We build linear axes for machine makers, who use them to move tools and workpieces in dry factory halls. They want an enclosed ball screw axis, size 120, supplied bare for their own motor.

1. Stroke 500 mm, 30 mm for each turn of the input shaft, and 1 m/s.
2. For 5000 km, each on its own: 3520 N of thrust either way at the mounting face; a centred payload of 438 kg with the axis lying flat; 170 N m of roll.
3. Without damage: 5608 N down on the slide, or 4300 N sideways at the mounting face.
4. It returns to a position within 0.02 mm either way.
5. Motor kits need a plain 15 mm shaft standing 32 mm out, which bears 750 N across, a 60 f7 spigot 5 mm high, and four M8 on an 80 mm circle at 45 degrees.
6. Load plates need four M6, 107 mm across by 92.5 mm along, and two 6 H7 pin holes 107 mm apart across.
7. Our foot clamps grip a base 120 mm wide, in side grooves from 5 to 12.5 mm above its underside and 4 mm deep. Type 8 proximity switches must fit on both sides.
8. At most 850 mm long with the shaft, 140 mm wide, 140 mm high and 17 kg.
9. IP40 wherever the slide stands, with a G1/8 port for suction or sealing air.
10. Screw and guide can be greased without dismantling.
11. The slide may be run against either end at 0.01 m/s, to find zero, and may stall there at full thrust.
12. 1500 a year over all strokes. Another stroke must need no new tooling. Middle price: it must be sound, but cost counts.
13. We machine and assemble aluminium. We cannot grind raceways, nor roll or grind screw threads.

---

**What the loads ask**

The thrust and the roll set this design. The customer pushes at the mounting face, well above the screw, so full thrust also tips the slide. The motor must supply 3520 N × 0.030 m / (2π × 0.9) = 18.7 N m at 90% efficiency. At 1 m/s the screw turns at 2000 rpm.

We cannot make raceways or ball threads, so the guide and the screw are bought. My work is the frame that holds them in line, the slide that joins them, and the cover.

**Stacking guide and screw within 120 mm**

I start with the guide. A single size 15 rail down the middle with two blocks would be cheapest. But 170 N m of roll is 85 N m a block, and across a rail 15 wide that makes a couple of 5.7 kN. A short size 15 block is rated 6720 N for 100 km, so for 5000 km it may carry 6720 / 50^(1/3) = 1820 N. One rail loses.

Two rails 60 apart, each with two blocks 60 apart, are enough:

- Payload: 4300 / 4 = 1075 N a block.
- Roll: 170 / 0.060 / 2 = 1420 N.
- Thrust at the mounting face, 50 above the screw: 176 N m, and 176 / 0.060 / 2 = 1470 N. The screw's torque on the nut, 3520 × 0.030 / 2π = 16.8 N m, also rolls the slide and adds 16.8 / 0.060 / 2 = 140 N.

The last makes 1610 N, and lasts (6720 / 1610)³ × 100 = 7300 km. Blocks 50 apart would make the carriage 10 shorter, but they fall short of the brief: 176 / 0.050 / 2 + 140 = 1900 N is 4% too much, and lasts only 4400 km.

The flattest layout would put the screw between the rails. The nut's body is 40 and a block is 34 wide, so the blocks' centres would stand at least 74 apart and their outer faces 108. With switch slots 6.5 deep in both sides of a 120 profile, only 107 is left before any wall. So the screw goes above the guide. The blocks end 54 above the base, the screw lies at 76.5, the profile's top at 106.5 and the mounting face at 126.5.

**The frame**

The profile is an aluminium 6063 extrusion, sawn and then milled to 672. Other strokes are other saw lengths, which is what the brief wants. The same section in steel would weigh about 18 kg, more than the whole axis may. The base is a closed box 29 high, because an open trough would twist under roll. A rib under each rail gives its eleven M4 screws their thread.

One rail lies against a milled shoulder. The other stands 0.5 clear of its shoulder and takes its line from the slide as it is screwed down, so the blocks keep their own preload and nothing is ground to suit. The rail seats and both ends are milled in one holding, because the covers carry the bearings and must stand square to the guide.

**Holding the screw**

The screw is a rolled 25 × 30 with its nut and finished journals. Its root is 22.2 and its span about 670. Even taken as a beam on two simple supports it whirls only near 6000 rpm, three times what 1 m/s needs.

Fixing it at both ends would be stiffer. But over 670 mm, aluminium outgrows steel by 670 × 11e-6 × 30 = 0.22 mm for 30 K, and that would load both bearings. So the drive end is fixed and the far end floats: a 6202 slides in the end cover.

The fixed bearing is a pair of 7204 B, back to back. The pair is rated 23 kN. With P = 0.93 × 3520 + 0.57 × 750 = 3.7 kN, it lasts (23 / 3.7)³ × 10⁶ turns × 30 mm, about 7000 km. A locknut closes the inner rings and so sets the preload. A steel plate 8 thick clamps the outer rings, which stand 0.8 out of their seat so that the plate always bears on them and no shim is needed. Its lobes therefore stand over air, and I hold its four M5 screws to 2.5 N m with threadlocker.

Both covers are gravity die castings in A356. They fit every stroke, so one pair of moulds serves all 1500 axes. High-pressure tooling is too dear for that number, and milling the pockets, posts and bosses from solid wastes time. Each cover sits on two dowels, one in a hole and one in a slot that takes up their distance.

The covers also hold the stops. A post on each meets the slide's keel 0.5 before a cap would touch, and a rubber buffer takes the last millimetre. A stall at full thrust puts under 40 MPa on the narrower post. The post lies 33 below the screw, so the pitch asks 3520 × 0.033 / 0.060 / 2 = 970 N of each block.

**A slide that reaches round its own cover**

Bellows are the simple way to close the top. Folding five to one, each would need 125 mm when closed. Two add 250 to an axis 757 long, and the limit is 850. So I use a stainless spring band 0.1 thick, held down by magnetic tape along both edges, that rises through the slide and costs no stroke.

The band is 89 wide over a 75 opening. The slide therefore comes up through the opening, spreads under the band and carries two lands outside it. The webs to these lands are the slide's weakest place. They get a 4 mm radius at the root, which still clears the profile's lip by 0.75. I estimate about 65 MPa either way at full thrust, against some 90 that anodised 6061-T6 bears for this life. That must be tested, also where the wells for the blocks' outer screws pierce the webs near their ends.

The slide is sawn from its own extrusion, since most of its outline, the nut's bore included, is constant along its length. Two acetal ramps lift the band by 14.9. Bent to a radius of 105 it sees 190 000 × 0.1 / 210 = 90 MPa, little for hard 301. Five magnets in each ramp's nose draw it down again, so nothing rubs its outer face. A moulded lid and two snap-on caps close the slide.

Each side of the slide has two plugged grease ports. One leads to the nut, the other through a gallery and two O-rings to that side's blocks. There are no cables: motor and switches are the customer's.

**Putting it together**

The rails go into the profile, and only the one at the shoulder is screwed down. The blocks are screwed to the slide from above, through wells. The nut will close two of these, so it comes after the screws. Slide and screw enter from the drive end, and the slide is run along while the second rail is tightened beside it. The drive cover follows with its bearings and retainer. A hexagon socket in the screw's far end holds it against the locknut's torque. Then come the floating bearing, the end cover, the band with its clamps, the lid and the caps. To change a band, one pulls off a cap, slides out the lid and loosens four set screws.

**Check against the brief**

1. Travel per turn: met, 30 mm. Stroke: open. It is 500 from stop to stop, but the last millimetre at each end presses on a buffer, so only 498 runs free. The profile must grow by 2 mm and the tolerances, or the buyer must agree to 498. Speed: the screw allows 1 m/s; to be tested.
2. 5000 km: to be confirmed. The blocks meet thrust, payload and roll, at 1610, 1075 and 1420 N of 1820, and the fixed bearings reach about 7000 km. The webs are to be tested, and the screw's life is to be confirmed by its supplier: 167 million turns at full thrust ask a rating of 3520 × 167^(1/3) = 19.4 kN. Payload and full thrust together ask 2685 N of the worst block, which then lasts only some 1570 km.
3. Static loads: 5608 N asks 1400 N a block. 4300 N sideways acts 87.5 above the raceways and asks 4300 × 87.5 / 120 + 1075 = 4210 N, against 7340 N at rest, a factor of 1.7. The rest of the load path is to be tested. As a lasting load, that side force would leave only about 400 km.
4. Repeatability: to be tested. Guide and fixed bearings are preloaded, but the nut isn't yet, and its play counts in full when a position is reached from both sides. It must be ordered free of play.
5. Motor face and shaft: sizes met, with the shaft 15 thick and 32 out, the spigot 59.96 (f7 allows 59.94 to 59.97) and 5 high, and four M8 on 80 at 45 degrees. The spacer under the locknut is only 1.5 thick, so that the shaft is down to 15 at the motor face; with a spacer of 3 it would stay thicker for another 1.5 mm, inside the spigot. 750 N at the middle of the free shaft bends it by about 36 MPa. The torque adds 28 MPa of shear and the step at the motor face a notch, so fatigue must still be worked out for the supplier's steel.
6. Load plate pattern: met, four M6 at 107 × 92.5 and two 6 H7 holes 107 apart.
7. Clamp grooves and switch slots: met. The base is 120 wide, its grooves open from 5 to 12.5 and are 4 deep, and each side has two type 8 slots, 5.3 wide at the mouth and 6.5 inside.
8. Size: met, 757 × 123 × 126.5 of 850 × 140 × 140. Mass: I budgeted 13.4 kg and the pieces add up to an estimated 14.8, 10% over my budget but under 17. To be weighed.
9. IP40: to be tested. The air port is there.
10. Greasing from outside: met, though the guide needs both sides.
11. Homing: the posts see under 40 MPa, and A356 yields at some 80 even as cast; to be tested. The stops take no crash.
12. Other strokes: met. Profile, rails, screw, tape and band change length only. Price: not costed; guide, screw and castings must be quoted before release.
13. Our limits: met. Guide and screw are bought.

One hazard stays open: the screw can be driven backwards, so upright use needs a motor with a brake, and the axis's instructions must demand one.

design.py (build123d, millimetres) builds the pieces and their assembly, and ends with product, the parts list, where each made piece names the folder of its shop programs. Its other words: bodies: what moves as one, the first standing still; joins: how the copies of a body hold; joints: a tree, each at 0 in the pose drawn; flexible: thin and springy; stops: copies that meet at the end of a range; couples: gears, screws, belts and cables; order: each copy with the way it comes from, and how far; show: about six seconds of the product at work; stands: false if it is held, hung or bolted down; mounted: what a wall, door or bench holds; bends: pressed aside as the other moves; in_place: wound, tied or threaded where it sits; carries: the load of its use; yearly: how many are made in a year; spec: the ratings, loads, sizes and flows of such a product; tools: tool points with their payload; unit: two parts of one bought reducer or screw; tolerances: datums, sizes and fits that matter, by piece. Part 1 of 2:

FILE: design.py
"""Ball screw linear axis, size 120, 500 mm stroke, 30 mm lead. x runs from the end cover's joint toward the drive."""

import math

from build123d import *


# Travel
STROKE, LEAD = 500, 30
SLIDE_L, SLIDE_TOP, SLIDE_X = 162, 126.5, 395
LEDGE_L, END_GAP = 9, 0.5
AXIS_Z = 76.5  # centre of the screw
GUIDE_Z = 46.5
X_MIN = END_GAP + SLIDE_L / 2
X_MAX = X_MIN + STROKE

# Profile; both ends are milled in one holding with the rail seats, so that the covers hold the bearings square to the guide
PROFILE_L = STROKE + SLIDE_L + LEDGE_L + 2 * END_GAP
HALF_W, PROFILE_H, TOP_HALF_W, SHOULDER_Z = 60, 106.5, 56.5, 97
SLOT_ZS, SLOT_MOUTH, SLOT_W, SLOT_DEPTH, SLOT_LIP = (81.5, 92), 5.3, 6.5, 6.5, 1.5  # slots for type 8 proximity switches
GROOVE_Z, GROOVE_TOP, GROOVE_DEPTH = 5, 12.5, 4  # groove for the foot clamps
OPENING_Y, CAVITY_Y, DECK_Z = 37.5, 50, 29  # inside of the profile
WALL, FLOOR, RIB_W, RIB_Z = 3, 5.5, 9, 13.5  # a rib under each rail takes its screws
COVER_SCREWS = [(s * y, z) for y, z in ((50.5, 99), (40, 10)) for s in (1, -1)]
PORT_D, PORT_SLIT, PORT_THREAD = 5, 2.4, 22  # screw ports, tapped M6
# Two dowels locate each cover. Their holes are reamed in a jig that sits on the rail seats, which keeps the bearings within about 0.05 of the nut's axis
DOWELS, DOWEL_D, DOWEL_L, DOWEL_HOLE = [(53, 29), (-53, 29)], 5, 16, 10
DOWEL_TIGHT, DOWEL_FIT, DOWEL_SOCKET = 0.02, 0.02, 9  # tight in the profile, a slip fit in the covers
DOWEL_POSITION, DOWEL_SLOT = 0.07, 1  # the jig's holes lie within this zone; a slot in each cover, at -y, takes up their distance
MAGNET_L, MAGNET_W, MAGNET_H, MAGNET_Y, MAGNET_GROOVE = PROFILE_L - 0.4, 6, 2, 42.3, 6.4  # magnetic tape under the strip's edges

# Guide: two profile rails, size 15 to ISO 12090-1, each with two short blocks
# Arched raceways take a form grinder, so rails and blocks are bought, with crowned entries, ball retainers, seals and a light preload
TRACK_Y, RAIL_Z = 30, 30
RAIL_END_GAP = 2  # the rails end short of the covers, at any length that they are cut to
RAIL_L, RAIL_W, RAIL_H, RAIL_LEAD_IN = PROFILE_L - 2 * RAIL_END_GAP, 15, 16.3, 0.6
RAIL_WAIST_W, RAIL_WAIST_Z, RAIL_WAIST_H = 10, 9, 7
RAIL_PITCH, RAIL_HEAD_Z, RAIL_SINK_D = 60, 10.3, 7.4
RAIL_HOLES = int(RAIL_L // RAIL_PITCH)
RAIL_XS = [(k - (RAIL_HOLES - 1) / 2) * RAIL_PITCH for k in range(RAIL_HOLES)]
# The rail at +y lies against a shoulder. The other has room beside it and takes its line from the slide, so that the blocks keep their own preload
SHOULDER_H, RAIL_FLOAT = 2.5, 0.5
BLOCK_X, BLOCK_L, BLOCK_STEEL_L, BLOCK_W, BLOCK_H, BLOCK_CLEAR, BLOCK_PLAY = 30, 44.7, 25.7, 34, 24, 4.1, 0.04
BLOCK_SCREW_Y, BLOCK_THREAD, BLOCK_PORT_D, BLOCK_CAP_STEP = 13, 6, 2, 0.2
BLOCKS = [(e * BLOCK_X, s * TRACK_Y) for s in (1, -1) for e in (1, -1)]
BLOCK_SCREWS = [(x, y + s * BLOCK_SCREW_Y) for x, y in BLOCKS for s in (1, -1)]

# Slide
CAP_T = 5
LAND_L, LAND_Y, LAND_TOP_Y, LAND_BOTTOM = SLIDE_L - 2 * CAP_T, 47.5, 59, 107.3
SIDE_LOW, SIDE_HIGH = 110, 121.5
MOUNT_X, MOUNT_Y, PIN_D, PIN_HOLE = 46.25, 53.5, 6, 8.5  # four M6 and two 6 H7 for the load
SIDE_HOLE_Z, FLAG_XS, GUIDE_PORT_X, NUT_PORT_X = 114, (-24, 20), -13, 9
TONGUE_Z, TONGUE_L, TONGUE_H, POCKET_L = 118.5, 21.8, 5, 23.6  # a screwdriver fits between the tongue's tip and the end of its pocket
TONGUE_T = 3
POCKET_W, POCKET_DEPTH, CATCH_DEPTH = TONGUE_H + 0.2, TONGUE_T + 0.1, TONGUE_T + 1.1
CATCH_X = POCKET_W / 2 - POCKET_L  # middle of the barb's hollow, from the cap's back
BARB, BARB_H, BARB_PLAY, BARB_ANGLE = 0.8, 3, 0.05, 50  # the barbs slope both ways, so a pull of 20 to 50 N takes the cap off
BARB_X = CATCH_X + math.sqrt((POCKET_W / 2) ** 2 - (BARB_H / 2) ** 2) - BARB_PLAY
BARB_TIP_X = BARB_X - BARB / math.tan(math.radians(BARB_ANGLE))
BODY_L, WAIST_Y, FOOT_Y, FOOT_T, KEEL_Y, KEEL_Z = 106, 34.5, 48.5, 8, 8, 36  # carriage inside the profile
NECK_R = 4  # root of the webs that carry the lands, which bend at every stroke
SEAT_Z, BELLY_Y, BELLY_Z = RAIL_Z + BLOCK_H, TRACK_Y - BLOCK_W / 2, 50.5  # the blocks lie against the belly's flanks
ACCESS_D, BLOCK_GRIP = 8, 3.5  # the blocks' screws go in from above, before the nut
HOLLOW_Y, HOLLOW_Z, HOLLOW_W, HOLLOW_H = 15, 102.5, 20, 6
FLANK_XS, FLANK_Z, FLANK_L, FLANK_H, FLANK_Y, FLANK_R = (-33, 12), 83, 30, 28, 24, 6.5  # pockets that lighten the carriage
BRIDGE_X, BRIDGE_Z, TERRACE_Z, TERRACE_R, WINDOW_X, WINDOW_R = 20, 118.5, 111, 5.5, 38, 10.5  # bridge under the strip
WINDOW_Z = HOLLOW_Z  # the windows' floors lie below the webs' roots, so that their corners leave no notch there
# Each guide port leads down to a gallery, and from there through two O-rings into the top ports of that side's blocks
PASSAGE_D, GALLERY_Z = 5, SEAT_Z + 7
ORING_BORE, ORING_CORD, ORING_GLAND = 5.5, 1.5, 1.2
ORING_D, ORING_SINK = ORING_BORE + 2 * ORING_CORD, ORING_GLAND - BLOCK_CAP_STEP
OUTLETS = [(e * GUIDE_PORT_X, s * TRACK_Y) for s in (1, -1) for e in (1, -1)]
PORTS = [(GUIDE_PORT_X, HALF_W - TRACK_Y + 3), (NUT_PORT_X, HALF_W - 1.5)]  # each port with its depth
NUT_PASSAGE_D = 6  # drilled up through the keel; the nut's body closes its lower half
LID_Z, LID_T = 123, 2.5
LID_TONGUE, LID_TONGUE_T, LID_PLAY, LID_GAP = 1.5, 1.3, 0.15, 0.35  # the lid slides into grooves in the lands
INSERT_L, INSERT_H, INSERT_T, INSERT_Z = 107, 8, 2, 119
STUD_YS, STUD_D, STUD_HOLE, STUD_HEAD_D, STUD_HEAD_T = (-40, 0, 40), 3, 3.25, 5.5, 1.3  # heat-staked behind the cap
CAP_TOP, CAP_CORNER, CAP_SKIRT, CAP_NOTCH = 126.3, 3.5, 2, 1.2
DEFLECTOR_W, DEFLECTOR_T, DEFLECTOR_R, DEFLECTOR_RIB = 72, 2, 25, 1.2
DEFLECTOR_SCREW_X, DEFLECTOR_SCREW_Y, DEFLECTOR_FLOOR = 27, 30, 1.6
# Five magnets in each deflector's nose draw the strip down with about 2.8 N, where it needs 1.8, so nothing touches its outer face
NOSE_X, NOSE_L, NOSE_Z = 68, 14, 101.5
DISC_D, DISC_T, DISC_TIGHT, DISC_TOP, DISC_YS = 10, 4, 0.2, 105.7, [14.5 * k for k in range(-2, 3)]

# Cover strip
STRIP_W, STRIP_T = 89, 0.1
LIFT, RAMP_R, RAMP_ANGLE = 14.9, 105, 17  # the wave that the band takes up over the deflectors; it ends under the caps, 0.6 clear of them
RAMP_STRAIGHT = (LIFT - (2 * RAMP_R + STRIP_T) * (1 - math.cos(math.radians(RAMP_ANGLE)))) / math.sin(math.radians(RAMP_ANGLE))
WAVE_X = (2 * RAMP_R + STRIP_T) * math.sin(math.radians(RAMP_ANGLE)) + RAMP_STRAIGHT * math.cos(math.radians(RAMP_ANGLE))
CLAMP_L, CLAMP_W, CLAMP_T, CLAMP_SLOT_L, CLAMP_SLOT_H, CLAMP_SLOT_DEPTH = 88, 8, 1.5, STRIP_W + 1, 2, 9.5
CLAMP_X, END_CLAMP_Y, DRIVE_CLAMP_Y, CLAMP_SINK = 5.5, 40, 32.5, 5.2
STRIP_START, STRIP_END = 0.5 - CLAMP_SLOT_DEPTH, PROFILE_L - 0.5

# Covers. A row: distance from the joint, half width, bottom, top, half width of the top, height of the shoulder, half width of the bottom, height of the foot,
# radius of the corners, radius of the shoulders
END_T, DRIVE_T = 17, 36
END_ROWS = [(0, 61.5, 0.5, 113.5, 58, 102, 59.5, 2.5, 2.5, 25), (8.5, 61.2, 0.8, 113.2, 57.2, 102, 59, 3.2, 2.5, 20),
            (11.5, 61.1, 0.9, 113.1, 54.5, 102, 55.5, 6, 4, 14), (END_T, 58.2, 2.5, 107, 52, 101.5, 48.5, 9.5, 5, 5)]
DRIVE_ROWS = [(0, 61.5, 0.5, 121.5, 58.5, 111, 59.8, 2.2, 2.5, 25), (30, 60.7, 1.3, 120.7, 57.7, 111, 58.8, 3.2, 2.5, 25),
              (33, 60.6, 1.4, 120.6, 55.5, 111, 55.5, 6.5, 4, 14), (DRIVE_T, 58, 2.6, 117, 52.5, 110.5, 47, 9.5, 4, 6)]
BEVEL_BLEND, DRAFT = 1.5, 2
HEAD_SINK_D, HEAD_SINK = 11, 6.3
DISH_D, DISH_Z, DISH_DEPTH = 76, 56.5, 0.4
AIR_Z, AIR_D, AIR_PITCH = 25, 9.728, 0.907  # G1/8, ISO 228
AIR_BOSS_W, AIR_THREAD, AIR_PLUG_L = 16, 10.5, 8
COVER_FLOOR, POST_W, POST_H, ROOT_R = 6, 16, 13, 1.5
END_POCKET, DRIVE_POCKET = [(28, 46), (52, 46), (52, 85), (38, 99), (28, 99)], [(39, 46), (52, 46), (52, 89), (39, 89)]
RELIEF_Y, RELIEF_Z, RELIEF_TOP, RELIEF_DEPTH = 41, 34, 102, 1.5  # cast relief in the joint face
# The slide's keel stops on a post before its cap can reach the cover; a buffer in the post cushions the last millimetre
# These stops are for homing at 0.01 m/s, not for a crash. A stall at full thrust puts under 40 MPa on the post and 970 N on each block
END_POST, DRIVE_POST = X_MIN - BODY_L / 2, PROFILE_L - X_MAX - BODY_L / 2
BUFFER_Z, BUFFER_D, BUFFER_BORE, BUFFER_L, BUFFER_HOLE, BUFFER_DEPTH = 43.5, 5.5, 2.5, 9, 5, 8
LEDGE_TOP, LEDGE_ROOT_Y, LEDGE_TIP_Y, LEDGE_R = 116, 53, 47.5, 1
ANVIL_Y, ANVIL_Z = 36, 99  # ledge under the strip
SPIGOT_D, SPIGOT_H, SPIGOT_GAP, MOTOR_PCD, MOTOR_THREAD = 60, 5, 17, 80, 16  # motor face: spigot 60 f7, four M8
RETAINER_D, RETAINER_BORE, RETAINER_T, RETAINER_PCD, LOBE_R, LOBE_BLEND, RETAINER_PLAY = 51, 37, 8, 60, 5, 4, 0.75
RETAINER_X = DRIVE_T - 5 - RETAINER_T
# The retainer's lobes stand clear of the cover, so its screws are tightened to 2.5 N m only, with threadlocker
RETAINER_GAP = 0.8  # the outer rings stand this far out of their seat, less up to 0.5 of their tolerance, so the retainer always clamps them
POCKET_X = RETAINER_X - RETAINER_GAP

# Screw and bearings
SCREW_D, THREAD_DEPTH, STARTS, GROOVE_ANGLE = 25, 1.4, 4, 48
SHAFT_D, SHAFT_OUT = 15, 32  # plain, for the clamping hub of a coupling
KEY_AF, KEY_DEPTH = 8, 8  # hexagon socket in the far end, which holds the screw while the locknut is tightened
# Two 7204 B back to back, preloaded as the locknut closes them. The pair is rated 23 kN: about 7000 km at 3520 N of thrust with 750 N on the shaft
FIXED_BORE, FIXED_D, FIXED_RING_W, FIXED_SHOULDER_D, FIXED_BOSS_W, FIXED_BOSS_L = 20, 47, 14, 41, 57, 10
FLOAT_BORE, FLOAT_D, FLOAT_W, FLOAT_X = 15, 35, 11, -7  # bearing 6202
FLOAT_BOSS_D, FLOAT_BOSS_L, FLOAT_SEAT_D, FLOAT_SEAT_DEPTH = 46, 6, FLOAT_D + 0.02, 12
CLIP_T, CLIP_GROOVE_D = 1, 14.3  # DIN 471
LOCKNUT_D, LOCKNUT_L, LOCKNUT_COLLAR_D, LOCKNUT_COLLAR_L = 32, 9.6, 27, 2.1  # M20 x 1
SPACER_D, SPACER_L, COLLAR_L = 28, 1.5, 4  # the inner rings lie between the screw's collar and a spacer under the locknut
FIXED_W = 2 * FIXED_RING_W
FIXED_SEAT = FIXED_W - RETAINER_GAP
FIXED_X = PROFILE_L + RETAINER_X - FIXED_W
LOCKNUT_X = FIXED_X + FIXED_W + SPACER_L
NUT_D, NUT_L, FLANGE_D, FLANGE_T, FLANGE_FLATS, NUT_PCD = 40, 64, 62, 10, 48, 51  # DIN 69051 flange
RETURN_D, RETURN_L, RETURN_TIGHT = 35, 8, 0.08

CLEARANCE = {3: 3.4, 4: 4.5, 5: 5.5, 6: 6.6}
TAP_DRILL = {3: 2.5, 4: 3.3, 5: 4.2, 6: 5, 8: 6.8}
HEAD_D = {3: 5.5, 4: 7, 5: 8.5, 6: 10}
POINT = 140  # drill point, degrees
ON_BASE = (Align.CENTER, Align.CENTER, Align.MIN)
SIDES = (1, -1)


def circle_of(pcd, angles, z=0):
    return [(pcd / 2 * math.cos(math.radians(a)), z + pcd / 2 * math.sin(math.radians(a))) for a in angles]


NUT_SCREWS = circle_of(NUT_PCD, (0, 45, 135, 180, 225, 315))
MOTOR_HOLES = circle_of(MOTOR_PCD, (45, 135, 225, 315), AXIS_Z)
RETAINER_SCREWS = circle_of(RETAINER_PCD, (0, 90, 180, 270))

# Blind tapped holes: thread, its length, depth of the drilled hole
RAIL_TAP, FLANGE_TAP, FLAG_TAP = (4, 11.5, 13.5), (6, 13, 16), (3, 6, 8)
MOTOR_TAP, RETAINER_TAP, DEFLECTOR_TAP, PLUG_THREAD = (8, MOTOR_THREAD, 20), (5, 13, 16), (3, 8, 10), 8


def both_sides(half):
    """A closed outline from its right half."""
    return half + [(-p[0], *p[1:]) for p in reversed(half)]


def outline(corners, radius=0):
    """A face through corners (u, v) or (u, v, radius)."""
    if sum(a[0] * b[1] - b[0] * a[1] for a, b in zip(corners, corners[1:] + corners[:1])) < 0:
        corners = corners[::-1]
    with BuildSketch(mode=Mode.PRIVATE) as sketch:
        with BuildLine():
            Polyline(*[c[:2] for c in corners], close=True)
        make_face()
        for c in corners:
            if r := c[2] if len(c) > 2 else radius:
                fillet(sketch.vertices().sort_by_distance((c[0], c[1], 0))[0], r)
    return sketch.sketch


def drilled(d, depth, thread=0, length=0, sink=0):
    """A hole along +z with the drill's point, its thread at the major diameter and a countersink."""
    top = (thread or d) / 2
    mouth = [(sink / 2, 0), (top, sink / 2 - top)] if sink else [(top, 0)]
    step = [(top, length), (d / 2, length)] if thread else []
    tip = depth + d / 2 / math.tan(math.radians(POINT / 2))
    with BuildPart(mode=Mode.PRIVATE) as hole:
        with BuildSketch(Plane.XZ):
            add(outline([(0, 0), *mouth, *step, (d / 2, depth), (0, tip)]))
        revolve(axis=Axis.Z)
    return hole.part


def tapped(thread, length, depth):
    return drilled(TAP_DRILL[thread], depth, thread, length, thread + 0.4)


def toward(point, way):
    """A place whose z points along way."""
    return Plane(origin=point, z_dir=way).location


def profile_section(stock=0):
    """The extrusion, with stock on the rail seats and their shoulders."""
    shoulder, seat, ridge = TRACK_Y + RAIL_W / 2 - stock, RAIL_Z + stock, RAIL_Z + SHOULDER_H
    root, neck, bed = HALF_W - SLOT_DEPTH, HALF_W - SLOT_LIP, PROFILE_H - MAGNET_H
    half = [(HALF_W, 0, 0.5), (HALF_W, GROOVE_Z, 0.4), (neck, GROOVE_Z, 0.4), (neck - 0.8, GROOVE_Z - 0.8, 0.4), (HALF_W - GROOVE_DEPTH, GROOVE_Z - 0.8, 0.8),
            (HALF_W - GROOVE_DEPTH, GROOVE_TOP - 1, 1), (HALF_W, GROOVE_TOP, 0.4)]
    for z in SLOT_ZS:
        lower = [(HALF_W, -SLOT_MOUTH / 2, 0.4), (neck, -SLOT_MOUTH / 2, 0.4), (neck - 0.6, -SLOT_W / 2, 0.4), (root, -SLOT_W / 2, 1.5)]
        half += [(y, z + v, r) for y, v, r in lower] + [(y, z - v, r) for y, v, r in reversed(lower)]
    half += [(HALF_W, SHOULDER_Z, 10), (TOP_HALF_W, PROFILE_H, 0.6), (MAGNET_Y + MAGNET_GROOVE / 2, PROFILE_H, 0), (MAGNET_Y + MAGNET_GROOVE / 2, bed, 0),
             (MAGNET_Y - MAGNET_GROOVE / 2, bed, 0), (MAGNET_Y - MAGNET_GROOVE / 2, PROFILE_H, 0), (OPENING_Y, PROFILE_H, 0.5), (OPENING_Y, bed - WALL, 1),
             (CAVITY_Y, SLOT_ZS[1] - 1, 2), (CAVITY_Y, ridge, 1), (shoulder, ridge, 0), (shoulder, seat, 0), (TRACK_Y - RAIL_W / 2, seat, 0), (TRACK_Y - RAIL_W / 2, DECK_Z, 0.4)]
    (top_y, top_z), _, (low_y, low_z), _ = COVER_SCREWS
    roof, boss, rib = DECK_Z - WALL, PORT_D + 0.5, TRACK_Y - RIB_W / 2
    middle_room = [(low_y - boss, FLOOR), (low_y - boss, low_z - 1), (rib, RIB_Z), (rib, roof)]
    side_room = [(rib + RIB_W, low_z + boss), (low_y + boss, low_z + boss, 4), (low_y + boss, FLOOR), (CAVITY_Y + 1, FLOOR), (CAVITY_Y + 1, roof - WALL), (CAVITY_Y - WALL, roof), (rib + RIB_W, roof)]
    with BuildSketch(mode=Mode.PRIVATE) as section:
        add(outline(both_sides(half)))
        add(outline(both_sides(middle_room), 2), mode=Mode.SUBTRACT)
        for s in SIDES:
            add(outline([(s * p[0], *p[1:]) for p in side_room], 1.5), mode=Mode.SUBTRACT)
            with Locations(Location((s * top_y, top_z), -s * 40 + 180), Location((s * low_y, low_z))):
                Circle(PORT_D / 2, mode=Mode.SUBTRACT)
                Rectangle(PORT_SLIT, boss + 1.5, align=(Align.CENTER, Align.MIN), mode=Mode.SUBTRACT)
    return section.sketch


def make_profile():
    with BuildPart() as profile:
        extrude(Plane.YZ * profile_section(), PROFILE_L, dir=(1, 0, 0))
        with Locations((PROFILE_L / 2, -TRACK_Y, RAIL_Z)):
            Box(PROFILE_L, RAIL_W + 2 * RAIL_FLOAT, SHOULDER_H, align=ON_BASE, mode=Mode.SUBTRACT)
        with Locations(*[toward((PROFILE_L / 2 + x, s * TRACK_Y, RAIL_Z), (0, 0, -1)) for s in SIDES for x in RAIL_XS]):
            add(tapped(*RAIL_TAP), mode=Mode.SUBTRACT)
        for x, way in ((0, 1), (PROFILE_L, -1)):
            with Locations(*[toward((x, y, z), (way, 0, 0)) for y, z in COVER_SCREWS]):
                Cylinder(3, PORT_THREAD, align=ON_BASE, mode=Mode.SUBTRACT)
            with Locations(*[toward((x, y, z), (way, 0, 0)) for y, z in DOWELS]):
                add(drilled(DOWEL_D - DOWEL_TIGHT, DOWEL_HOLE, sink=DOWEL_D + 0.6), mode=Mode.SUBTRACT)
    return profile.part


def slide_section(stock=0, bore=NUT_D):
    """The slide's extrusion, with stock on the lands and the seats of the blocks."""
    groove_y, groove_low, groove_high = LAND_Y + LID_TONGUE, LID_Z - LID_PLAY, LID_Z + LID_TONGUE_T + LID_PLAY
    lean = (HALF_W - LAND_TOP_Y) / (SLIDE_TOP - SIDE_HIGH)
    foot, gusset = SEAT_Z + FOOT_T, 4
    half = [(KEEL_Y, KEEL_Z, 3), (KEEL_Y, BELLY_Z, 2), (BELLY_Y + stock, BELLY_Z, 0.6), (BELLY_Y + stock, SEAT_Z - stock), (FOOT_Y, SEAT_Z - stock), (FOOT_Y, foot, 0.6),
            (WAIST_Y + gusset, foot), (WAIST_Y, foot + gusset, 2), (WAIST_Y, LAND_BOTTOM, NECK_R),
            (HALF_W - SIDE_LOW + LAND_BOTTOM, LAND_BOTTOM), (HALF_W, SIDE_LOW), (HALF_W, SIDE_HIGH), (LAND_TOP_Y - stock * lean, SLIDE_TOP + stock), (LAND_Y, SLIDE_TOP + stock),
            (LAND_Y, groove_high), (groove_y, groove_high), (groove_y, groove_low), (LAND_Y, groove_low), (LAND_Y, BRIDGE_Z)]
    with BuildSketch(mode=Mode.PRIVATE) as section:
        add(outline(both_sides(half)))
        with Locations((0, AXIS_Z)):
            Circle(bore / 2, mode=Mode.SUBTRACT)
        with Locations(*[(s * HOLLOW_Y, HOLLOW_Z) for s in SIDES]):
            RectangleRounded(HOLLOW_W, HOLLOW_H, 2, mode=Mode.SUBTRACT)
    return section.sketch


def make_slide():
    """Origin under the slide's middle, on the base of the profile."""
    catch_x = LAND_L / 2 + CATCH_X
    with BuildPart() as slide:
        extrude(Plane.YZ * slide_section(), LAND_L / 2, both=True)
        # Only the lands keep the full length; the strip comes up between them
        for e in SIDES:
            with BuildSketch(Plane.XY.offset(LAND_BOTTOM)):
                with Locations((e * (BODY_L + LAND_L) / 2, 0)):
                    Rectangle(LAND_L, 2 * HALF_W)
            extrude(amount=-LAND_BOTTOM, mode=Mode.SUBTRACT)
            for z, x, r in ((WINDOW_Z, WINDOW_X, WINDOW_R), (TERRACE_Z, BRIDGE_X, TERRACE_R)):
                with BuildSketch(Plane.XY.offset(z)):
                    with Locations((e * (x + LAND_L / 2), 0)):
                        RectangleRounded(LAND_L, 2 * LAND_Y, r)
                extrude(amount=BRIDGE_Z - z, mode=Mode.SUBTRACT)
        # Mounting face
        with Locations(*[(e * MOUNT_X, s * MOUNT_Y, SLIDE_TOP) for e in SIDES for s in SIDES]):
            CounterSinkHole(3, 3.2, counter_sink_angle=90)
        with Locations(*[toward((0, s * MOUNT_Y, SLIDE_TOP), (0, 0, -1)) for s in SIDES]):
            add(drilled(PIN_D, PIN_HOLE, sink=PIN_D + 0.6), mode=Mode.SUBTRACT)
        with Locations(*[toward((e * DEFLECTOR_SCREW_X, s * DEFLECTOR_SCREW_Y, TERRACE_Z), (0, 0, -1)) for e in SIDES for s in SIDES]):
            add(tapped(*DEFLECTOR_TAP), mode=Mode.SUBTRACT)
        # Nut flange
        with Locations(*[toward((BODY_L / 2, y, AXIS_Z + z), (-1, 0, 0)) for y, z in NUT_SCREWS]):
            add(tapped(*FLANGE_TAP), mode=Mode.SUBTRACT)
        with Locations(toward((BODY_L / 2, 0, AXIS_Z), (-1, 0, 0))):
            Cone(NUT_D / 2 + 0.5, NUT_D / 2, 0.5, align=ON_BASE, mode=Mode.SUBTRACT)
        with Locations((NUT_PORT_X, 0, KEEL_Z)):
            add(drilled(NUT_PASSAGE_D, SIDE_HOLE_Z - KEEL_Z), mode=Mode.SUBTRACT)
        # Blocks: screw holes, and outlets for grease with seats for the O-rings
        with Locations(*[(x, y, SEAT_Z) for x, y in BLOCK_SCREWS]):
            Cylinder(CLEARANCE[4] / 2, BLOCK_GRIP, align=ON_BASE, mode=Mode.SUBTRACT)
            with Locations((0, 0, BLOCK_GRIP)):
                Cylinder(ACCESS_D / 2, BRIDGE_Z - SEAT_Z, align=ON_BASE, mode=Mode.SUBTRACT)
        for x, y in OUTLETS:
            with Locations((x, y, SEAT_Z)):
                add(drilled(PASSAGE_D, (SIDE_HOLE_Z if x == GUIDE_PORT_X else GALLERY_Z) - SEAT_Z - 1), mode=Mode.SUBTRACT)
                Cylinder(ORING_D / 2, ORING_SINK, align=ON_BASE, mode=Mode.SUBTRACT)
        for s in SIDES:
            with Locations(toward((BODY_L / 2, s * TRACK_Y, GALLERY_Z), (-1, 0, 0))):
                add(drilled(PASSAGE_D, BODY_L / 2 - GUIDE_PORT_X - 1, 6, PLUG_THREAD, 6.4), mode=Mode.SUBTRACT)
            with BuildSketch(Plane.XZ.offset(-s * FLANK_Y)):
                with Locations(*[(x, FLANK_Z) for x in FLANK_XS]):
                    RectangleRounded(FLANK_L, FLANK_H, FLANK_R)
            extrude(amount=s * (FLANK_Y - WAIST_Y), mode=Mode.SUBTRACT)
            # Side: grease ports, threads for the switch flag, pockets for the caps' tongues
            for x, depth in PORTS:
                with Locations(toward((x, s * HALF_W, SIDE_HOLE_Z), (0, -s, 0))):
                    add(drilled(PASSAGE_D, depth, 6, PLUG_THREAD, 6.4), mode=Mode.SUBTRACT)
            with Locations(*[toward((x, s * HALF_W, SIDE_HOLE_Z), (0, -s, 0)) for x in FLAG_XS]):
                add(tapped(*FLAG_TAP), mode=Mode.SUBTRACT)
            with BuildSketch(Plane.XZ.offset(-s * HALF_W)):
                with Locations(*[(e * LAND_L / 2, TONGUE_Z) for e in SIDES]):
                    SlotCenterToCenter(LAND_L - 2 * catch_x, POCKET_W)
            extrude(amount=s * POCKET_DEPTH, mode=Mode.SUBTRACT)
            with Locations(*[toward((e * catch_x, s * HALF_W, TONGUE_Z), (0, -s, 0)) for e in SIDES]):
                Cylinder(POCKET_W / 2, CATCH_DEPTH, align=ON_BASE, mode=Mode.SUBTRACT)
    return slide.part


# A deflector's crown touches the strip's crest from inside, and its nose touches the foot of the wave
CROWN_Z = PROFILE_H + LIFT - RAMP_R + math.sqrt((RAMP_R - DEFLECTOR_R) ** 2 - BRIDGE_X**2)
NOSE_ANGLE = math.degrees(math.asin((WAVE_X - NOSE_X) / (RAMP_R + STRIP_T)))
NOSE_TOP = PROFILE_H + (RAMP_R + STRIP_T) * (1 - math.cos(math.radians(NOSE_ANGLE)))
DEFLECTOR_HOLES = [(DEFLECTOR_SCREW_X, s * DEFLECTOR_SCREW_Y) for s in SIDES]


def deflector_side(inset=0):
    """What lies under the crown, the ramp and the nose, seen from the side."""
    with BuildSketch(Plane.XZ, mode=Mode.PRIVATE) as side:
        with BuildLine():
            crown = CenterArc((BRIDGE_X, CROWN_Z), DEFLECTOR_R - inset, 90, -RAMP_ANGLE)
            nose = Axis((NOSE_X, NOSE_TOP - inset, 0), Vector(1, 0).rotate(Axis.Z, -NOSE_ANGLE))
            knee = Axis(crown @ 1, crown % 1).intersect(nose)
            tip = nose.position + nose.direction * NOSE_L
            Polyline(crown @ 1, knee, tip, (tip.X, CROWN_Z), (BRIDGE_X, CROWN_Z), crown @ 0)
        make_face()
    return side.sketch


def deflector_envelope():
    """The deflector's outside, carried down to the level of its nose."""
    with BuildPart(mode=Mode.PRIVATE) as shoe:
        with BuildSketch(Plane.XY.offset(NOSE_Z)):
            add(outline([(x, y) for y, x in both_sides([(DEFLECTOR_W / 2, BRIDGE_X + 0.2), (DEFLECTOR_W / 2, NOSE_X + NOSE_L / 2)])], 1))
        extrude(amount=LID_Z - NOSE_Z, taper=1)
        extrude(deflector_side(), DEFLECTOR_W, both=True, mode=Mode.INTERSECT)
        # Counterbores keep the screw heads under the strip
        sink, hole, floor = HEAD_D[3] + 0.6, CLEARANCE[3], TERRACE_Z + DEFLECTOR_FLOOR
        with Locations(*DEFLECTOR_HOLES):
            add(turned([(0, TERRACE_Z), (hole, TERRACE_Z), (hole + 0.1, floor), (sink, floor), (sink + 0.2, LID_Z), (0, LID_Z)]), mode=Mode.SUBTRACT)
    return shoe.part


def make_strip_deflector():
    """A ramp on ribs that reaches from the terrace down to the foot of the wave; origin as for the slide."""
    heel = NOSE_X - NOSE_L / 2
    with BuildPart() as deflector:
        add(deflector_envelope())
        with BuildSketch(Plane.XZ):
            add(outline([(BRIDGE_X, NOSE_Z), (BRIDGE_X, TERRACE_Z), (WINDOW_X + 0.5, TERRACE_Z), (heel, NOSE_Z)]))
        extrude(amount=DEFLECTOR_W, both=True, mode=Mode.SUBTRACT)
        with BuildPart(mode=Mode.SUBTRACT):
            with BuildSketch(Plane.XY.offset(NOSE_Z)):
                with Locations((NOSE_X, 0)):
                    Rectangle(2 * NOSE_X, DEFLECTOR_W - 2 * DEFLECTOR_T)
                with Locations(*[(0, y) for y in DISC_YS[1:-1]]):
                    Rectangle(2 * NOSE_X, DEFLECTOR_RIB, mode=Mode.SUBTRACT)
                with Locations(*[(NOSE_X, y) for y in DISC_YS]):
                    Circle(DISC_D / 2 + DEFLECTOR_RIB, mode=Mode.SUBTRACT)
            extrude(amount=LID_Z - NOSE_Z, taper=0.6)
            extrude(deflector_side(DEFLECTOR_T), DEFLECTOR_W, both=True, mode=Mode.INTERSECT)
            with Locations(*[(x, y, NOSE_Z) for x, y in DEFLECTOR_HOLES]):
                Cone(4.6, 5, LID_Z - NOSE_Z, align=ON_BASE, mode=Mode.SUBTRACT)
        with Locations(*[(NOSE_X, y, NOSE_Z) for y in DISC_YS]):
            Cylinder((DISC_D - DISC_TIGHT) / 2, DISC_TOP - NOSE_Z, align=ON_BASE, mode=Mode.SUBTRACT)
            Cone(DISC_D / 2 + 0.3, (DISC_D - DISC_TIGHT) / 2, 0.4, align=ON_BASE, mode=Mode.SUBTRACT)
    return deflector.part


def make_slide_lid():
    with BuildPart() as lid:
        for half_w, t in ((LAND_Y - LID_GAP, LID_T), (LAND_Y + LID_TONGUE - LID_GAP, LID_TONGUE_T)):
            with BuildSketch():
                Rectangle(LAND_L - 2 * LID_GAP, 2 * half_w)
            extrude(amount=t, taper=1)
    return lid.part


def make_slide_cap():
    """Origin on the cap's back, on the base of the profile; the front faces +x."""
    side = [(HALF_W, SIDE_LOW), (HALF_W, SIDE_HIGH), (LAND_TOP_Y, CAP_TOP)]
    front, skirt = [(LAND_Y, SIDE_LOW + CAP_NOTCH), (LAND_Y + CAP_NOTCH, SIDE_LOW), *side], [(HALF_W - CAP_CORNER, LAND_BOTTOM), (HALF_W - CAP_CORNER, INSERT_Z)]
    inner, taper = HALF_W - TONGUE_T, 0.25
    with BuildPart() as cap:
        for half, t in ((front, CAP_T), (skirt, CAP_SKIRT)):
            extrude(Plane.YZ * outline(both_sides(half)), t, dir=(1, 0, 0), taper=1)
        plan = both_sides([(HALF_W + 1, -1), (HALF_W + 1, CAP_T - CAP_CORNER - 1), (HALF_W - CAP_CORNER, CAP_T, 3)])
        extrude(outline([(p[1], p[0], *p[2:]) for p in plan]), SLIDE_TOP, dir=(0, 0, 1), mode=Mode.INTERSECT)
        # Seat of the insert
        with BuildSketch(Plane.YZ.offset(CAP_T)):
            with Locations((0, INSERT_Z)):
                SlotOverall(INSERT_L + 0.5, INSERT_H + 0.3)
        extrude(amount=-INSERT_T, taper=1, mode=Mode.SUBTRACT)
        with Locations(*[toward((0, y, INSERT_Z), (1, 0, 0)) for y in STUD_YS]):
            Cylinder(STUD_HOLE / 2, CAP_T, align=ON_BASE, mode=Mode.SUBTRACT)
        # Tongues, each with a barb
        with BuildPart() as tongue:
            with BuildSketch(Plane.XZ.offset(-HALF_W)):
                add(outline([(-x, TONGUE_Z + z, r) for z, x, r in both_sides([(TONGUE_H / 2, 0, 0), (TONGUE_H / 2 - taper, TONGUE_L, 0.8)])]))
            extrude(amount=TONGUE_T)
            extrude(outline([(0, inner), (0, HALF_W), (-TONGUE_L, HALF_W - taper), (-TONGUE_L, inner + taper)]), SLIDE_TOP, dir=(0, 0, 1), mode=Mode.INTERSECT)
            with BuildSketch(Plane.XY.offset(TONGUE_Z)):
                add(outline([(BARB_TIP_X, inner - BARB), (BARB_X, inner), (BARB_X, inner + 1), (0.1 - TONGUE_L, inner + 1), (0.1 - TONGUE_L, inner + taper), (BARB_TIP_X - 0.4, inner - BARB)]))
            extrude(amount=BARB_H / 2, both=True)
        add(mirror(tongue.part, Plane.XZ, mode=Mode.PRIVATE))
    return cap.part


def make_cap_insert(staked=True):
    """Before staking, each stud is longer by what its head takes."""
    grip, tip_d = CAP_T - INSERT_T, STUD_D - 0.1
    tail = STUD_HEAD_T * (STUD_HEAD_D / (tip_d - 0.05)) ** 2
    end = [(STUD_HEAD_D, grip), (STUD_HEAD_D, grip + STUD_HEAD_T), (0, grip + STUD_HEAD_T)] if staked else [(tip_d - 0.1, grip + tail), (0, grip + tail)]
    with BuildPart() as insert:
        with BuildSketch(Plane.YZ):
            SlotOverall(INSERT_L, INSERT_H)
        extrude(amount=INSERT_T, taper=1)
        with Locations(*[toward((0, y, 0), (-1, 0, 0)) for y in STUD_YS]):
            add(turned([(0, 0), (STUD_D, 0), (tip_d, grip), *end]))
    return insert.part


def make_cover_strip():
    """Hard-rolled, and so magnetic, spring band with the wave that the slide carries along it; origin under the slide's middle."""
    with BuildPart() as strip:
        with BuildSketch(Plane.XZ):
            with BuildLine():
                for t in (0, STRIP_T):
                    crest = CenterArc((0, LIFT - RAMP_R), RAMP_R + t, 90 - RAMP_ANGLE, 2 * RAMP_ANGLE)
                    for e, top, way, end in ((1, crest @ 0, -(crest % 0), STRIP_END), (-1, crest @ 1, crest % 1, STRIP_START)):
                        slope = Line(top, top + way * RAMP_STRAIGHT)
                        under = JernArc(slope @ 1, way, RAMP_R + STRIP_T - t, e * RAMP_ANGLE)
                        Line(under @ 1, (end - SLIDE_X, t))
                for end in (STRIP_START, STRIP_END):
                    Line((end - SLIDE_X, 0), (end - SLIDE_X, STRIP_T))
            make_face()
        extrude(amount=STRIP_W / 2, both=True)
    return strip.part


def make_clamp_plate():
    with BuildPart() as plate:
        with BuildSketch():
            RectangleRounded(CLAMP_W, CLAMP_L, 1)
        extrude(amount=CLAMP_T)
    return plate.part


def cover_outline(row):
    _, w, bottom, top, top_w, shoulder, bottom_w, foot, corner_r, shoulder_r = row
    return outline(both_sides([(bottom_w, bottom), (w, foot), (w, shoulder, shoulder_r), (top_w, top)]), corner_r)


def cover_pockets(side):
    """Cored pockets; the lower one joins the hollow base to the room round the screw."""
    lower = outline(both_sides([(31, 7), (31, 40), (POST_W / 2 + 3, 40), (POST_W / 2 + 3, 32)]), 3.5)
    return [lower] + [outline([(s * y, z) for y, z in side], 5) for s in SIDES]


def cover_casting(rows, way, side_pocket, post, stock=0, blended=()):
    """What both covers share, as cast: the joint lies at x = 0 and the outside toward way."""
    floor = Plane.YZ.offset(way * RELIEF_DEPTH)
    with BuildPart(mode=Mode.PRIVATE) as cover:
        loft([Plane.YZ.offset(way * row[0]) * cover_outline(row) for row in rows], ruled=True)
        for x, *_ in blended:
            fillet(cover.edges().filter_by_position(Axis.X, way * x - 0.01, way * x + 0.01), BEVEL_BLEND)
        if stock:
            extrude(Plane.YZ * cover_outline(rows[0]), stock, dir=(-way, 0, 0))
        extrude(floor * outline(both_sides([(RELIEF_Y, RELIEF_Z), (RELIEF_Y, RELIEF_TOP)]), 4), 2 * RELIEF_DEPTH, dir=(-way, 0, 0), taper=-45, mode=Mode.SUBTRACT)
        for pocket in cover_pockets(side_pocket):
            with BuildPart(mode=Mode.SUBTRACT) as core:
                extrude(Plane.YZ.offset(-way) * pocket, rows[-1][0] - COVER_FLOOR + 1, dir=(way, 0, 0), taper=DRAFT)
                fillet(core.faces().sort_by(Axis.X)[-1 if way > 0 else 0].edges(), 1.8)
        # Post that stops the slide
        extrude(floor * Pos(0, BUFFER_Z) * outline(both_sides([(POST_W / 2, -POST_H / 2), (POST_W / 2, POST_H / 2)]), 4), RELIEF_DEPTH + post + stock, dir=(-way, 0, 0), taper=DRAFT)
        root = cover.edges().filter_by_position(Axis.X, way * RELIEF_DEPTH - 0.1, way * RELIEF_DEPTH + 0.1).filter_by_position(Axis.Y, -POST_W / 2 - 0.1, POST_W / 2 + 0.1)
        fillet(root.filter_by_position(Axis.Z, BUFFER_Z - POST_H / 2 - 0.1, BUFFER_Z + POST_H / 2 + 0.1), ROOT_R)
    return cover.part


def cover_holes(thickness, way, post):
    """The four cover screws, a hole and a slot for the dowels, and the buffer."""
    fixed, slotted = DOWELS
    with BuildPart(mode=Mode.PRIVATE) as holes:
        with Locations(toward((-way * post, 0, BUFFER_Z), (way, 0, 0))):
            add(drilled(BUFFER_HOLE, BUFFER_DEPTH, sink=BUFFER_HOLE + 0.8))
        with Locations(*[toward((way * thickness, y, z), (-way, 0, 0)) for y, z in COVER_SCREWS]):
            Cylinder(CLEARANCE[6] / 2, thickness, align=ON_BASE)
            Cylinder(HEAD_SINK_D / 2, HEAD_SINK, align=ON_BASE)
        with Locations(toward((0, *fixed), (way, 0, 0))):
            add(drilled(DOWEL_D + DOWEL_FIT, DOWEL_SOCKET, sink=DOWEL_D + 0.6))
        with Locations(toward((0, *slotted), (way, 0, 0))):
            add(drilled(DOWEL_D - 0.1, DOWEL_SOCKET))
        for width, depth, taper in ((DOWEL_D + DOWEL_FIT, DOWEL_SOCKET, 0), (DOWEL_D + 0.6, 0.5, 45)):
            with BuildSketch(Plane.YZ):
                with Locations(slotted):
                    SlotCenterToCenter(DOWEL_SLOT, width)
            extrude(amount=depth, dir=(way, 0, 0), taper=taper)
    return holes.part


def end_cover_casting(stock=0):
    with BuildPart(mode=Mode.PRIVATE) as cover:
        add(cover_casting(END_ROWS, -1, END_POCKET, END_POST, stock, END_ROWS[:1:-1]))
        with BuildSketch(Plane.YZ.offset(-RELIEF_DEPTH)):
            with Locations((0, AXIS_Z)):
                Circle(FLOAT_BOSS_D / 2)
        extrude(amount=RELIEF_DEPTH + FLOAT_BOSS_L + stock, taper=DRAFT)
        fillet(cover.edges().filter_by(GeomType.CIRCLE).filter_by(lambda edge: abs(edge.radius - FLOAT_BOSS_D / 2) < 0.01), ROOT_R)
        # Boss behind the air port
        boss = outline(both_sides([(AIR_BOSS_W / 2, -AIR_BOSS_W / 2, 7), (AIR_BOSS_W / 2, AIR_BOSS_W / 2, 0)]))
        extrude(Plane.YZ.offset(COVER_FLOOR - END_T) * Pos(0, AIR_Z) * boss, AIR_THREAD - COVER_FLOOR, dir=(1, 0, 0), taper=DRAFT)
        # Round panel
        with Locations(toward((-END_T, 0, DISH_Z), (1, 0, 0))):
            Cone(DISH_D / 2, DISH_D / 2 - DISH_DEPTH, DISH_DEPTH, align=ON_BASE, mode=Mode.SUBTRACT)
    return cover.part


def make_end_cover():
    top = END_ROWS[0][3]
    with BuildPart() as cover:
        add(end_cover_casting())
        add(cover_holes(END_T, -1, END_POST), mode=Mode.SUBTRACT)
        # Seat in which the floating bearing slides
        with Locations(toward((FLOAT_BOSS_L, 0, AXIS_Z), (-1, 0, 0))):
            Cylinder(FLOAT_SEAT_D / 2, FLOAT_BOSS_L + FLOAT_SEAT_DEPTH, align=ON_BASE, mode=Mode.SUBTRACT)
            Cone(FLOAT_SEAT_D / 2 + 0.8, FLOAT_SEAT_D / 2, 0.8, align=ON_BASE, mode=Mode.SUBTRACT)
        # Air port
        with Locations(toward((-END_T, 0, AIR_Z), (1, 0, 0))):
            Cylinder(AIR_D / 2, AIR_THREAD, align=ON_BASE, mode=Mode.SUBTRACT)
        # Strip clamp
        with BuildSketch(Plane.YZ):
            with Locations((0, PROFILE_H + CLAMP_SLOT_H / 2)):
                SlotCenterToCenter(CLAMP_SLOT_L, CLAMP_SLOT_H)
        extrude(amount=-CLAMP_SLOT_DEPTH, mode=Mode.SUBTRACT)
        with Locations(*[(-CLAMP_X, s * END_CLAMP_Y, top) for s in SIDES]):
            CounterSinkHole(2, CLAMP_SINK / 2 + 0.2, top - PROFILE_H - 1, 90)
    return cover.part


def retainer_outline(grow=0):
    """A disc with four lobes, about the screw's axis."""
    with BuildSketch(mode=Mode.PRIVATE) as shape:
        Circle(RETAINER_D / 2 + grow)
        with PolarLocations(0, 2, angular_range=180):
            SlotCenterToCenter(RETAINER_PCD, 2 * (LOBE_R + grow))
        fillet([v for v in shape.vertices() if abs(math.hypot(v.X, v.Y) - RETAINER_D / 2 - grow) < 0.01 and min(abs(v.X), abs(v.Y)) > 1], LOBE_BLEND - grow)
    return shape.sketch


def ledge_outline():
    return outline(both_sides([(LEDGE_ROOT_Y, PROFILE_H + CLAMP_SLOT_H - LEDGE_R, 0), (LEDGE_ROOT_Y, LEDGE_TOP, 0)]))


def anvil_outline():
    return outline(both_sides([(ANVIL_Y, ANVIL_Z), (ANVIL_Y, LEDGE_TOP - 4)]), 2)


def ledge():
    """The ledge that takes the clamp screws, with rounded edges and a blend at its root."""
    plan = both_sides([(LEDGE_ROOT_Y + 1, 0), (LEDGE_TIP_Y, -LEDGE_L)])
    with BuildPart(mode=Mode.PRIVATE) as part:
        extrude(Plane.YZ * ledge_outline(), LEDGE_L, dir=(-1, 0, 0), taper=DRAFT)
        extrude(outline([(x, y) for y, x in plan]), SLIDE_TOP, dir=(0, 0, 1), mode=Mode.INTERSECT)
        underside = part.faces().sort_by(Axis.Z)[0]
        fillet([edge for edge in part.edges() if edge.center().X < -0.1 and edge not in underside.edges()], LEDGE_R)
        extrude(Plane.YZ * Pos(0, LEDGE_TOP - 4) * outline(both_sides([(LEDGE_ROOT_Y + 2, -6.5), (LEDGE_ROOT_Y + 2, 6.5)])), 1, dir=(1, 0, 0))
        root = part.edges().filter_by_position(Axis.X, -0.01, 0.01).filter_by_position(Axis.Y, -LEDGE_ROOT_Y - 0.1, LEDGE_ROOT_Y + 0.1)
        fillet(root.filter_by_position(Axis.Z, PROFILE_H + CLAMP_SLOT_H, LEDGE_TOP + 0.1), LEDGE_R)
    return part.part


def drive_cover_casting(stock=0):
    with BuildPart(mode=Mode.PRIVATE) as cover:
        add(ledge())
        extrude(Plane.YZ.offset(RELIEF_DEPTH) * anvil_outline(), RELIEF_DEPTH + LEDGE_L, dir=(-1, 0, 0), taper=DRAFT)
        # Boss behind the bearings, run into the ledge and the post
        boss = outline(both_sides([(FIXED_BOSS_W / 2, BUFFER_Z + 1, FIXED_D / 2), (FIXED_BOSS_W / 2, PROFILE_H - 1, 0)]))
        extrude(Plane.YZ.offset(RELIEF_DEPTH) * boss, RELIEF_DEPTH + FIXED_BOSS_L, dir=(-1, 0, 0), taper=DRAFT)
        add(cover_casting(DRIVE_ROWS, 1, DRIVE_POCKET, DRIVE_POST, stock))
    return cover.part


def make_drive_cover():
    with BuildPart() as cover:
        add(drive_cover_casting())
        add(cover_holes(DRIVE_T, 1, DRIVE_POST), mode=Mode.SUBTRACT)
        # Motor face, with a spigot in four segments
        with Locations(toward((DRIVE_T, 0, AXIS_Z), (1, 0, 0))):
            Cylinder(SPIGOT_D / 2 - 0.02, SPIGOT_H, align=ON_BASE)
        chamfer(cover.edges().group_by(Axis.X)[-1], 0.4)
        with Locations(toward((DRIVE_T, 0, AXIS_Z), (1, 0, 0))):
            for size in ((SPIGOT_GAP, MOTOR_PCD), (MOTOR_PCD, SPIGOT_GAP)):
                Box(*size, SPIGOT_H, align=ON_BASE, mode=Mode.SUBTRACT)
        with Locations(*[toward((DRIVE_T, y, z), (-1, 0, 0)) for y, z in MOTOR_HOLES]):
            add(tapped(*MOTOR_TAP), mode=Mode.SUBTRACT)
        extrude(Plane.YZ.offset(POCKET_X) * Pos(0, AXIS_Z) * retainer_outline(RETAINER_PLAY), DRIVE_T, dir=(1, 0, 0), mode=Mode.SUBTRACT)
        with Locations(*[toward((POCKET_X, y, AXIS_Z + z), (-1, 0, 0)) for y, z in RETAINER_SCREWS]):
            add(tapped(*RETAINER_TAP), mode=Mode.SUBTRACT)
        # Seat and shoulder of the fixed bearings
        with Locations(toward((POCKET_X, 0, AXIS_Z), (-1, 0, 0))):
            Cylinder(FIXED_D / 2, FIXED_SEAT, align=ON_BASE, mode=Mode.SUBTRACT)
            Cylinder(FIXED_SHOULDER_D / 2, POCKET_X + FIXED_BOSS_L, align=ON_BASE, mode=Mode.SUBTRACT)
            Cone(FIXED_D / 2 + 0.5, FIXED_D / 2, 0.5, align=ON_BASE, mode=Mode.SUBTRACT)
        # Strip clamp
        with Locations((-LEDGE_L / 2, 0, PROFILE_H)):
            Box(LEDGE_L, 2 * HALF_W, CLAMP_SLOT_H, align=ON_BASE, mode=Mode.SUBTRACT)
        with Locations(*[(-CLAMP_X, s * DRIVE_CLAMP_Y, LEDGE_TOP) for s in SIDES]):
            CounterSinkHole(2, CLAMP_SINK / 2, LEDGE_TOP - PROFILE_H - 1, 90)
    return cover.part


def make_bearing_retainer():
    with BuildPart() as retainer:
        with BuildSketch():
            add(retainer_outline())
            Circle(RETAINER_BORE / 2, mode=Mode.SUBTRACT)
        extrude(amount=RETAINER_T)
        with Locations(*RETAINER_SCREWS):
            Hole(CLEARANCE[5] / 2)
    return retainer.part


# Bought pieces; round ones lie along z. The balls and seals of the bearings, the guide blocks and the nut are left undrawn
def turned(steps):
    """A solid of revolution through (diameter, z)."""
    with BuildPart(mode=Mode.PRIVATE) as part:
        with BuildSketch(Plane.XZ):
            add(outline([(d / 2, z) for d, z in steps]))
        revolve(axis=Axis.Z)
    return part.part


def rail_section(play=0):
    low, high, waist = RAIL_WAIST_Z - RAIL_WAIST_H / 2, RAIL_WAIST_Z + RAIL_WAIST_H / 2, RAIL_WAIST_W / 2
    side, slope = RAIL_W / 2, (RAIL_W - RAIL_WAIST_W) / 2
    with BuildSketch(mode=Mode.PRIVATE) as section:
        add(outline(both_sides([(side - 0.5, 0), (side, 0.5), (side, low), (waist, low + slope), (waist, high - slope), (side, high), (side, RAIL_H - 2), (side - 2, RAIL_H)])))
        if play:
            offset(amount=play, kind=Kind.INTERSECTION)
    return section.sketch


def make_guide_rail():
    """Origin in the middle of its underside; both ends are chamfered to lead the blocks on."""
    with BuildPart() as rail:
        extrude(Plane.YZ * rail_section(), RAIL_L / 2, both=True)
        chamfer(rail.edges().filter_by(Axis.X, reverse=True).filter_by_position(Axis.Z, 1, RAIL_H), RAIL_LEAD_IN)
        with Locations(*[(x, 0, RAIL_H) for x in RAIL_XS]):
            CounterBoreHole(CLEARANCE[4] / 2, RAIL_SINK_D / 2, RAIL_H - RAIL_HEAD_Z)
    return rail.part

def make_guide_block():
    """A steel body between two return caps, with the grease port opened in the top of the cap at -x; origin on the rail's underside."""
    with BuildPart() as block:
        with Locations((0, 0, BLOCK_CLEAR)):
            Box(BLOCK_STEEL_L, BLOCK_W, BLOCK_H - BLOCK_CLEAR, align=ON_BASE)
            chamfer(block.edges().filter_by(Axis.X), 0.5)
            Box(BLOCK_L, BLOCK_W - 1.2, BLOCK_H - BLOCK_CLEAR - BLOCK_CAP_STEP, align=ON_BASE)
        extrude(Plane.YZ * rail_section(BLOCK_PLAY), BLOCK_L, both=True, mode=Mode.SUBTRACT)
        with Locations(*[(0, s * BLOCK_SCREW_Y, BLOCK_H) for s in SIDES]):
            Hole(2, BLOCK_THREAD)
        with Locations((-BLOCK_X - GUIDE_PORT_X, 0, BLOCK_H)):
            Hole(BLOCK_PORT_D / 2, 4)
    return block.part


def make_o_ring():
    with BuildPart() as ring:
        Torus((ORING_BORE + ORING_CORD) / 2, ORING_CORD / 2)
    return ring.part


def make_magnet():
    with BuildPart() as magnet:
        Cylinder(DISC_D / 2, DISC_T, align=ON_BASE)
        chamfer(magnet.edges().filter_by(GeomType.CIRCLE), 0.2)
    return magnet.part


THREAD_START = FLOAT_X + FLOAT_W + 2
THREAD_TURNS = int((FIXED_X - THREAD_START) // LEAD)
LOCK_START, LOCK_END = LOCKNUT_X - 1, LOCKNUT_X + LOCKNUT_L + 1.4


def make_ball_screw():
    """Rolled thread with finished journals; z is the product's x."""
    tip, end, run_out = FLOAT_X - 3.5, PROFILE_L + DRIVE_T + SHAFT_OUT, min(THREAD_START + THREAD_TURNS * LEAD, FIXED_X - COLLAR_L)
    with BuildSketch() as section:
        with BuildLine():
            for k in range(STARTS):
                a = k * 360 / STARTS
                first, second, crest, last = circle_of(SCREW_D, (a, a + GROOVE_ANGLE, a + (GROOVE_ANGLE + 360 / STARTS) / 2, a + 360 / STARTS))
                ThreePointArc(first, circle_of(SCREW_D - 2 * THREAD_DEPTH, [a + GROOVE_ANGLE / 2])[0], second)
                ThreePointArc(second, crest, last)
        make_face()
    turn = Solid.extrude_linear_with_rotation(section.face(), (0, 0, 0), (0, 0, LEAD), 360)
    with BuildPart() as screw:
        add(turned([(0, tip), (FLOAT_BORE - 1, tip), (FLOAT_BORE, tip + 0.5), (FLOAT_BORE, FLOAT_X - CLIP_T - 0.1), (CLIP_GROOVE_D, FLOAT_X - CLIP_T - 0.1), (CLIP_GROOVE_D, FLOAT_X),
                    (FLOAT_BORE, FLOAT_X), (FLOAT_BORE, FLOAT_X + FLOAT_W), (20, FLOAT_X + FLOAT_W), (20, THREAD_START), (0, THREAD_START)]))
        with Locations(*[(0, 0, THREAD_START + k * LEAD) for k in range(THREAD_TURNS)]):
            add(turn)
        add(turned([(0, run_out), (SCREW_D + 0.2, run_out), (SCREW_D + 0.2, FIXED_X), (FIXED_BORE, FIXED_X), (FIXED_BORE, LOCK_END - 0.7), (FIXED_BORE - 1.4, LOCK_END),
                    (SHAFT_D + 1, LOCK_END), (SHAFT_D, LOCK_END + 0.5), (SHAFT_D, end - 0.6), (SHAFT_D - 1.2, end), (0, end)]))
        with BuildSketch(Plane.XY.offset(tip)):
            RegularPolygon(KEY_AF / 2, 6, major_radius=False)
        extrude(amount=KEY_DEPTH, mode=Mode.SUBTRACT)
    return screw.part


def make_ball_nut():
    """The flange's seating face lies on z = 0; the grease hole points to +y."""
    back = FLANGE_T - NUT_L
    with BuildPart() as nut:
        add(turned([(RETURN_D, back), (NUT_D - 1, back), (NUT_D - 0.04, back + 0.5), (NUT_D - 0.04, 0), (FLANGE_D, 0), (FLANGE_D, FLANGE_T), (RETURN_D, FLANGE_T),
                    (RETURN_D, FLANGE_T - RETURN_L), (SCREW_D + 0.6, FLANGE_T - RETURN_L), (SCREW_D + 0.6, back + RETURN_L), (RETURN_D, back + RETURN_L)]))
        Box(FLANGE_D, FLANGE_FLATS, 2 * NUT_L, mode=Mode.INTERSECT)
        with Locations(*NUT_SCREWS):
            Hole(CLEARANCE[6] / 2)
        with Locations(toward((0, 0, NUT_PORT_X - BODY_L / 2), (0, 1, 0))):
            Cylinder(1.5, NUT_D, align=ON_BASE, mode=Mode.SUBTRACT)
    return nut.part


def make_nut_return():
    return turned([(SCREW_D + 2, 0), (RETURN_D + RETURN_TIGHT, 0), (RETURN_D + RETURN_TIGHT, RETURN_L), (SCREW_D + 0.3, RETURN_L), (SCREW_D + 0.3, RETURN_L - 1.5), (SCREW_D + 2, RETURN_L - 2.5)])


def make_ring(bore, outside, width):
    with BuildPart() as ring:
        Cylinder(outside / 2, width, align=ON_BASE)
        Hole(bore / 2)
    return ring.part


def make_locknut():
    with BuildPart() as nut:
        Cylinder(LOCKNUT_D / 2, LOCKNUT_L - LOCKNUT_COLLAR_L, align=ON_BASE)
        chamfer(nut.edges().group_by(Axis.Z)[0], 2)
        with PolarLocations(LOCKNUT_D / 2, 4, 45):
            Box(4, 4, LOCKNUT_L, align=ON_BASE, mode=Mode.SUBTRACT)
        Cylinder(LOCKNUT_COLLAR_D / 2, LOCKNUT_L, align=ON_BASE)
        fillet(nut.edges().group_by(Axis.Z)[-1], 1)
        Hole(FIXED_BORE / 2)
    return nut.part


def make_circlip():
    with BuildPart() as clip:
        with BuildSketch():
            with Locations((0, -0.4)):
                Circle(CLIP_GROOVE_D / 2 + 1.8)
            with Locations((-2.4, 8.6), (2.4, 8.6)):
                Circle(1.8)
                Circle(0.85, mode=Mode.SUBTRACT)
            Circle(CLIP_GROOVE_D / 2, mode=Mode.SUBTRACT)
            Rectangle(1.4, 12, align=(Align.CENTER, Align.MIN), mode=Mode.SUBTRACT)
        extrude(amount=CLIP_T)
    return clip.part


def make_cap_screw(d, length, star=False):
    head = HEAD_D[d]
    with BuildPart() as screw:
        add(turned([(0, -length), (0.8 * d, -length), (d, 0.1 * d - length), (d, 0), (head, 0), (head, 0.9 * d), (head - 0.2 * d, d), (0, d)]))
        with BuildSketch(Plane.XY.offset(d)):
            if star:
                Circle(0.46 * d)
                with PolarLocations(0.5 * d, 6):
                    Circle(0.17 * d, mode=Mode.SUBTRACT)
            else:
                RegularPolygon({3: 2.5, 4: 3, 5: 4, 6: 5}[d] / 2, 6, major_radius=False)
        extrude(amount=-0.55 * d, mode=Mode.SUBTRACT)
    return screw.part


def make_set_screw(d, length):
    with BuildPart() as screw:
        add(turned([(0, -length), (0.78 * d, -length), (d, 0.11 * d - length), (d, -0.3), (d - 0.6, 0), (0, 0)]))
        with BuildSketch():
            RegularPolygon(d / 4, 6, major_radius=False)
        extrude(amount=-0.4 * length, mode=Mode.SUBTRACT)
    return screw.part


def make_dowel():
    return turned([(0, 0), (DOWEL_D - 1, 0), (DOWEL_D, 0.5), (DOWEL_D, DOWEL_L - 0.5), (DOWEL_D - 1, DOWEL_L), (0, DOWEL_L)])


def make_buffer():
    """Hollow, so that it has room to give; it is a tenth larger than its hole."""
    return turned([(BUFFER_BORE, 0), (BUFFER_HOLE - 0.5, 0), (BUFFER_D, 1), (BUFFER_D, BUFFER_DEPTH - 1), (BUFFER_HOLE - 0.5, BUFFER_L), (BUFFER_BORE, BUFFER_L)])


def make_air_plug():
    with BuildPart() as plug:
        add(turned([(0, -AIR_PLUG_L), (AIR_D - 1, -AIR_PLUG_L), (AIR_D, 0.5 - AIR_PLUG_L), (AIR_D, -0.3), (AIR_D - 0.6, 0), (0, 0)]))
        Box(6.5, 1.2, 4, mode=Mode.SUBTRACT)
    return plug.part


def make_magnetic_strip():
    with BuildPart() as strip:
        Box(MAGNET_L, MAGNET_W, MAGNET_H, align=ON_BASE)
    return strip.part


def along_x(x, y=0, z=AXIS_Z, way=1):
    """A place whose z points along the axis and whose y points up."""
    return Plane(origin=(x, y, z), x_dir=(0, way, 0), z_dir=(way, 0, 0)).location


def on_slide(x=0, y=0, z=0, turn=0):
    return Location((SLIDE_X + x, y, z), (0, 0, turn))


if __name__ == "__main__":
    rail, block, o_ring, tape, magnet = make_guide_rail(), make_guide_block(), make_o_ring(), make_magnetic_strip(), make_magnet()
    fixed_outer, fixed_inner = make_ring(31.1, FIXED_D, FIXED_RING_W), make_ring(FIXED_BORE, 31, FIXED_RING_W)
    deflector, cap, insert, buffer, plate = make_strip_deflector(), make_slide_cap(), make_cap_insert(), make_buffer(), make_clamp_plate()
    dowel, nut_return, grease_plug = make_dowel(), make_nut_return(), make_set_screw(6, 6)
    end_screw, drive_screw, retainer_screw = make_cap_screw(6, 25, star=True), make_cap_screw(6, 45, star=True), make_cap_screw(5, 20, star=True)
    rail_screw, block_screw, flange_screw = make_cap_screw(4, 20), make_cap_screw(4, 8), make_cap_screw(6, 20)
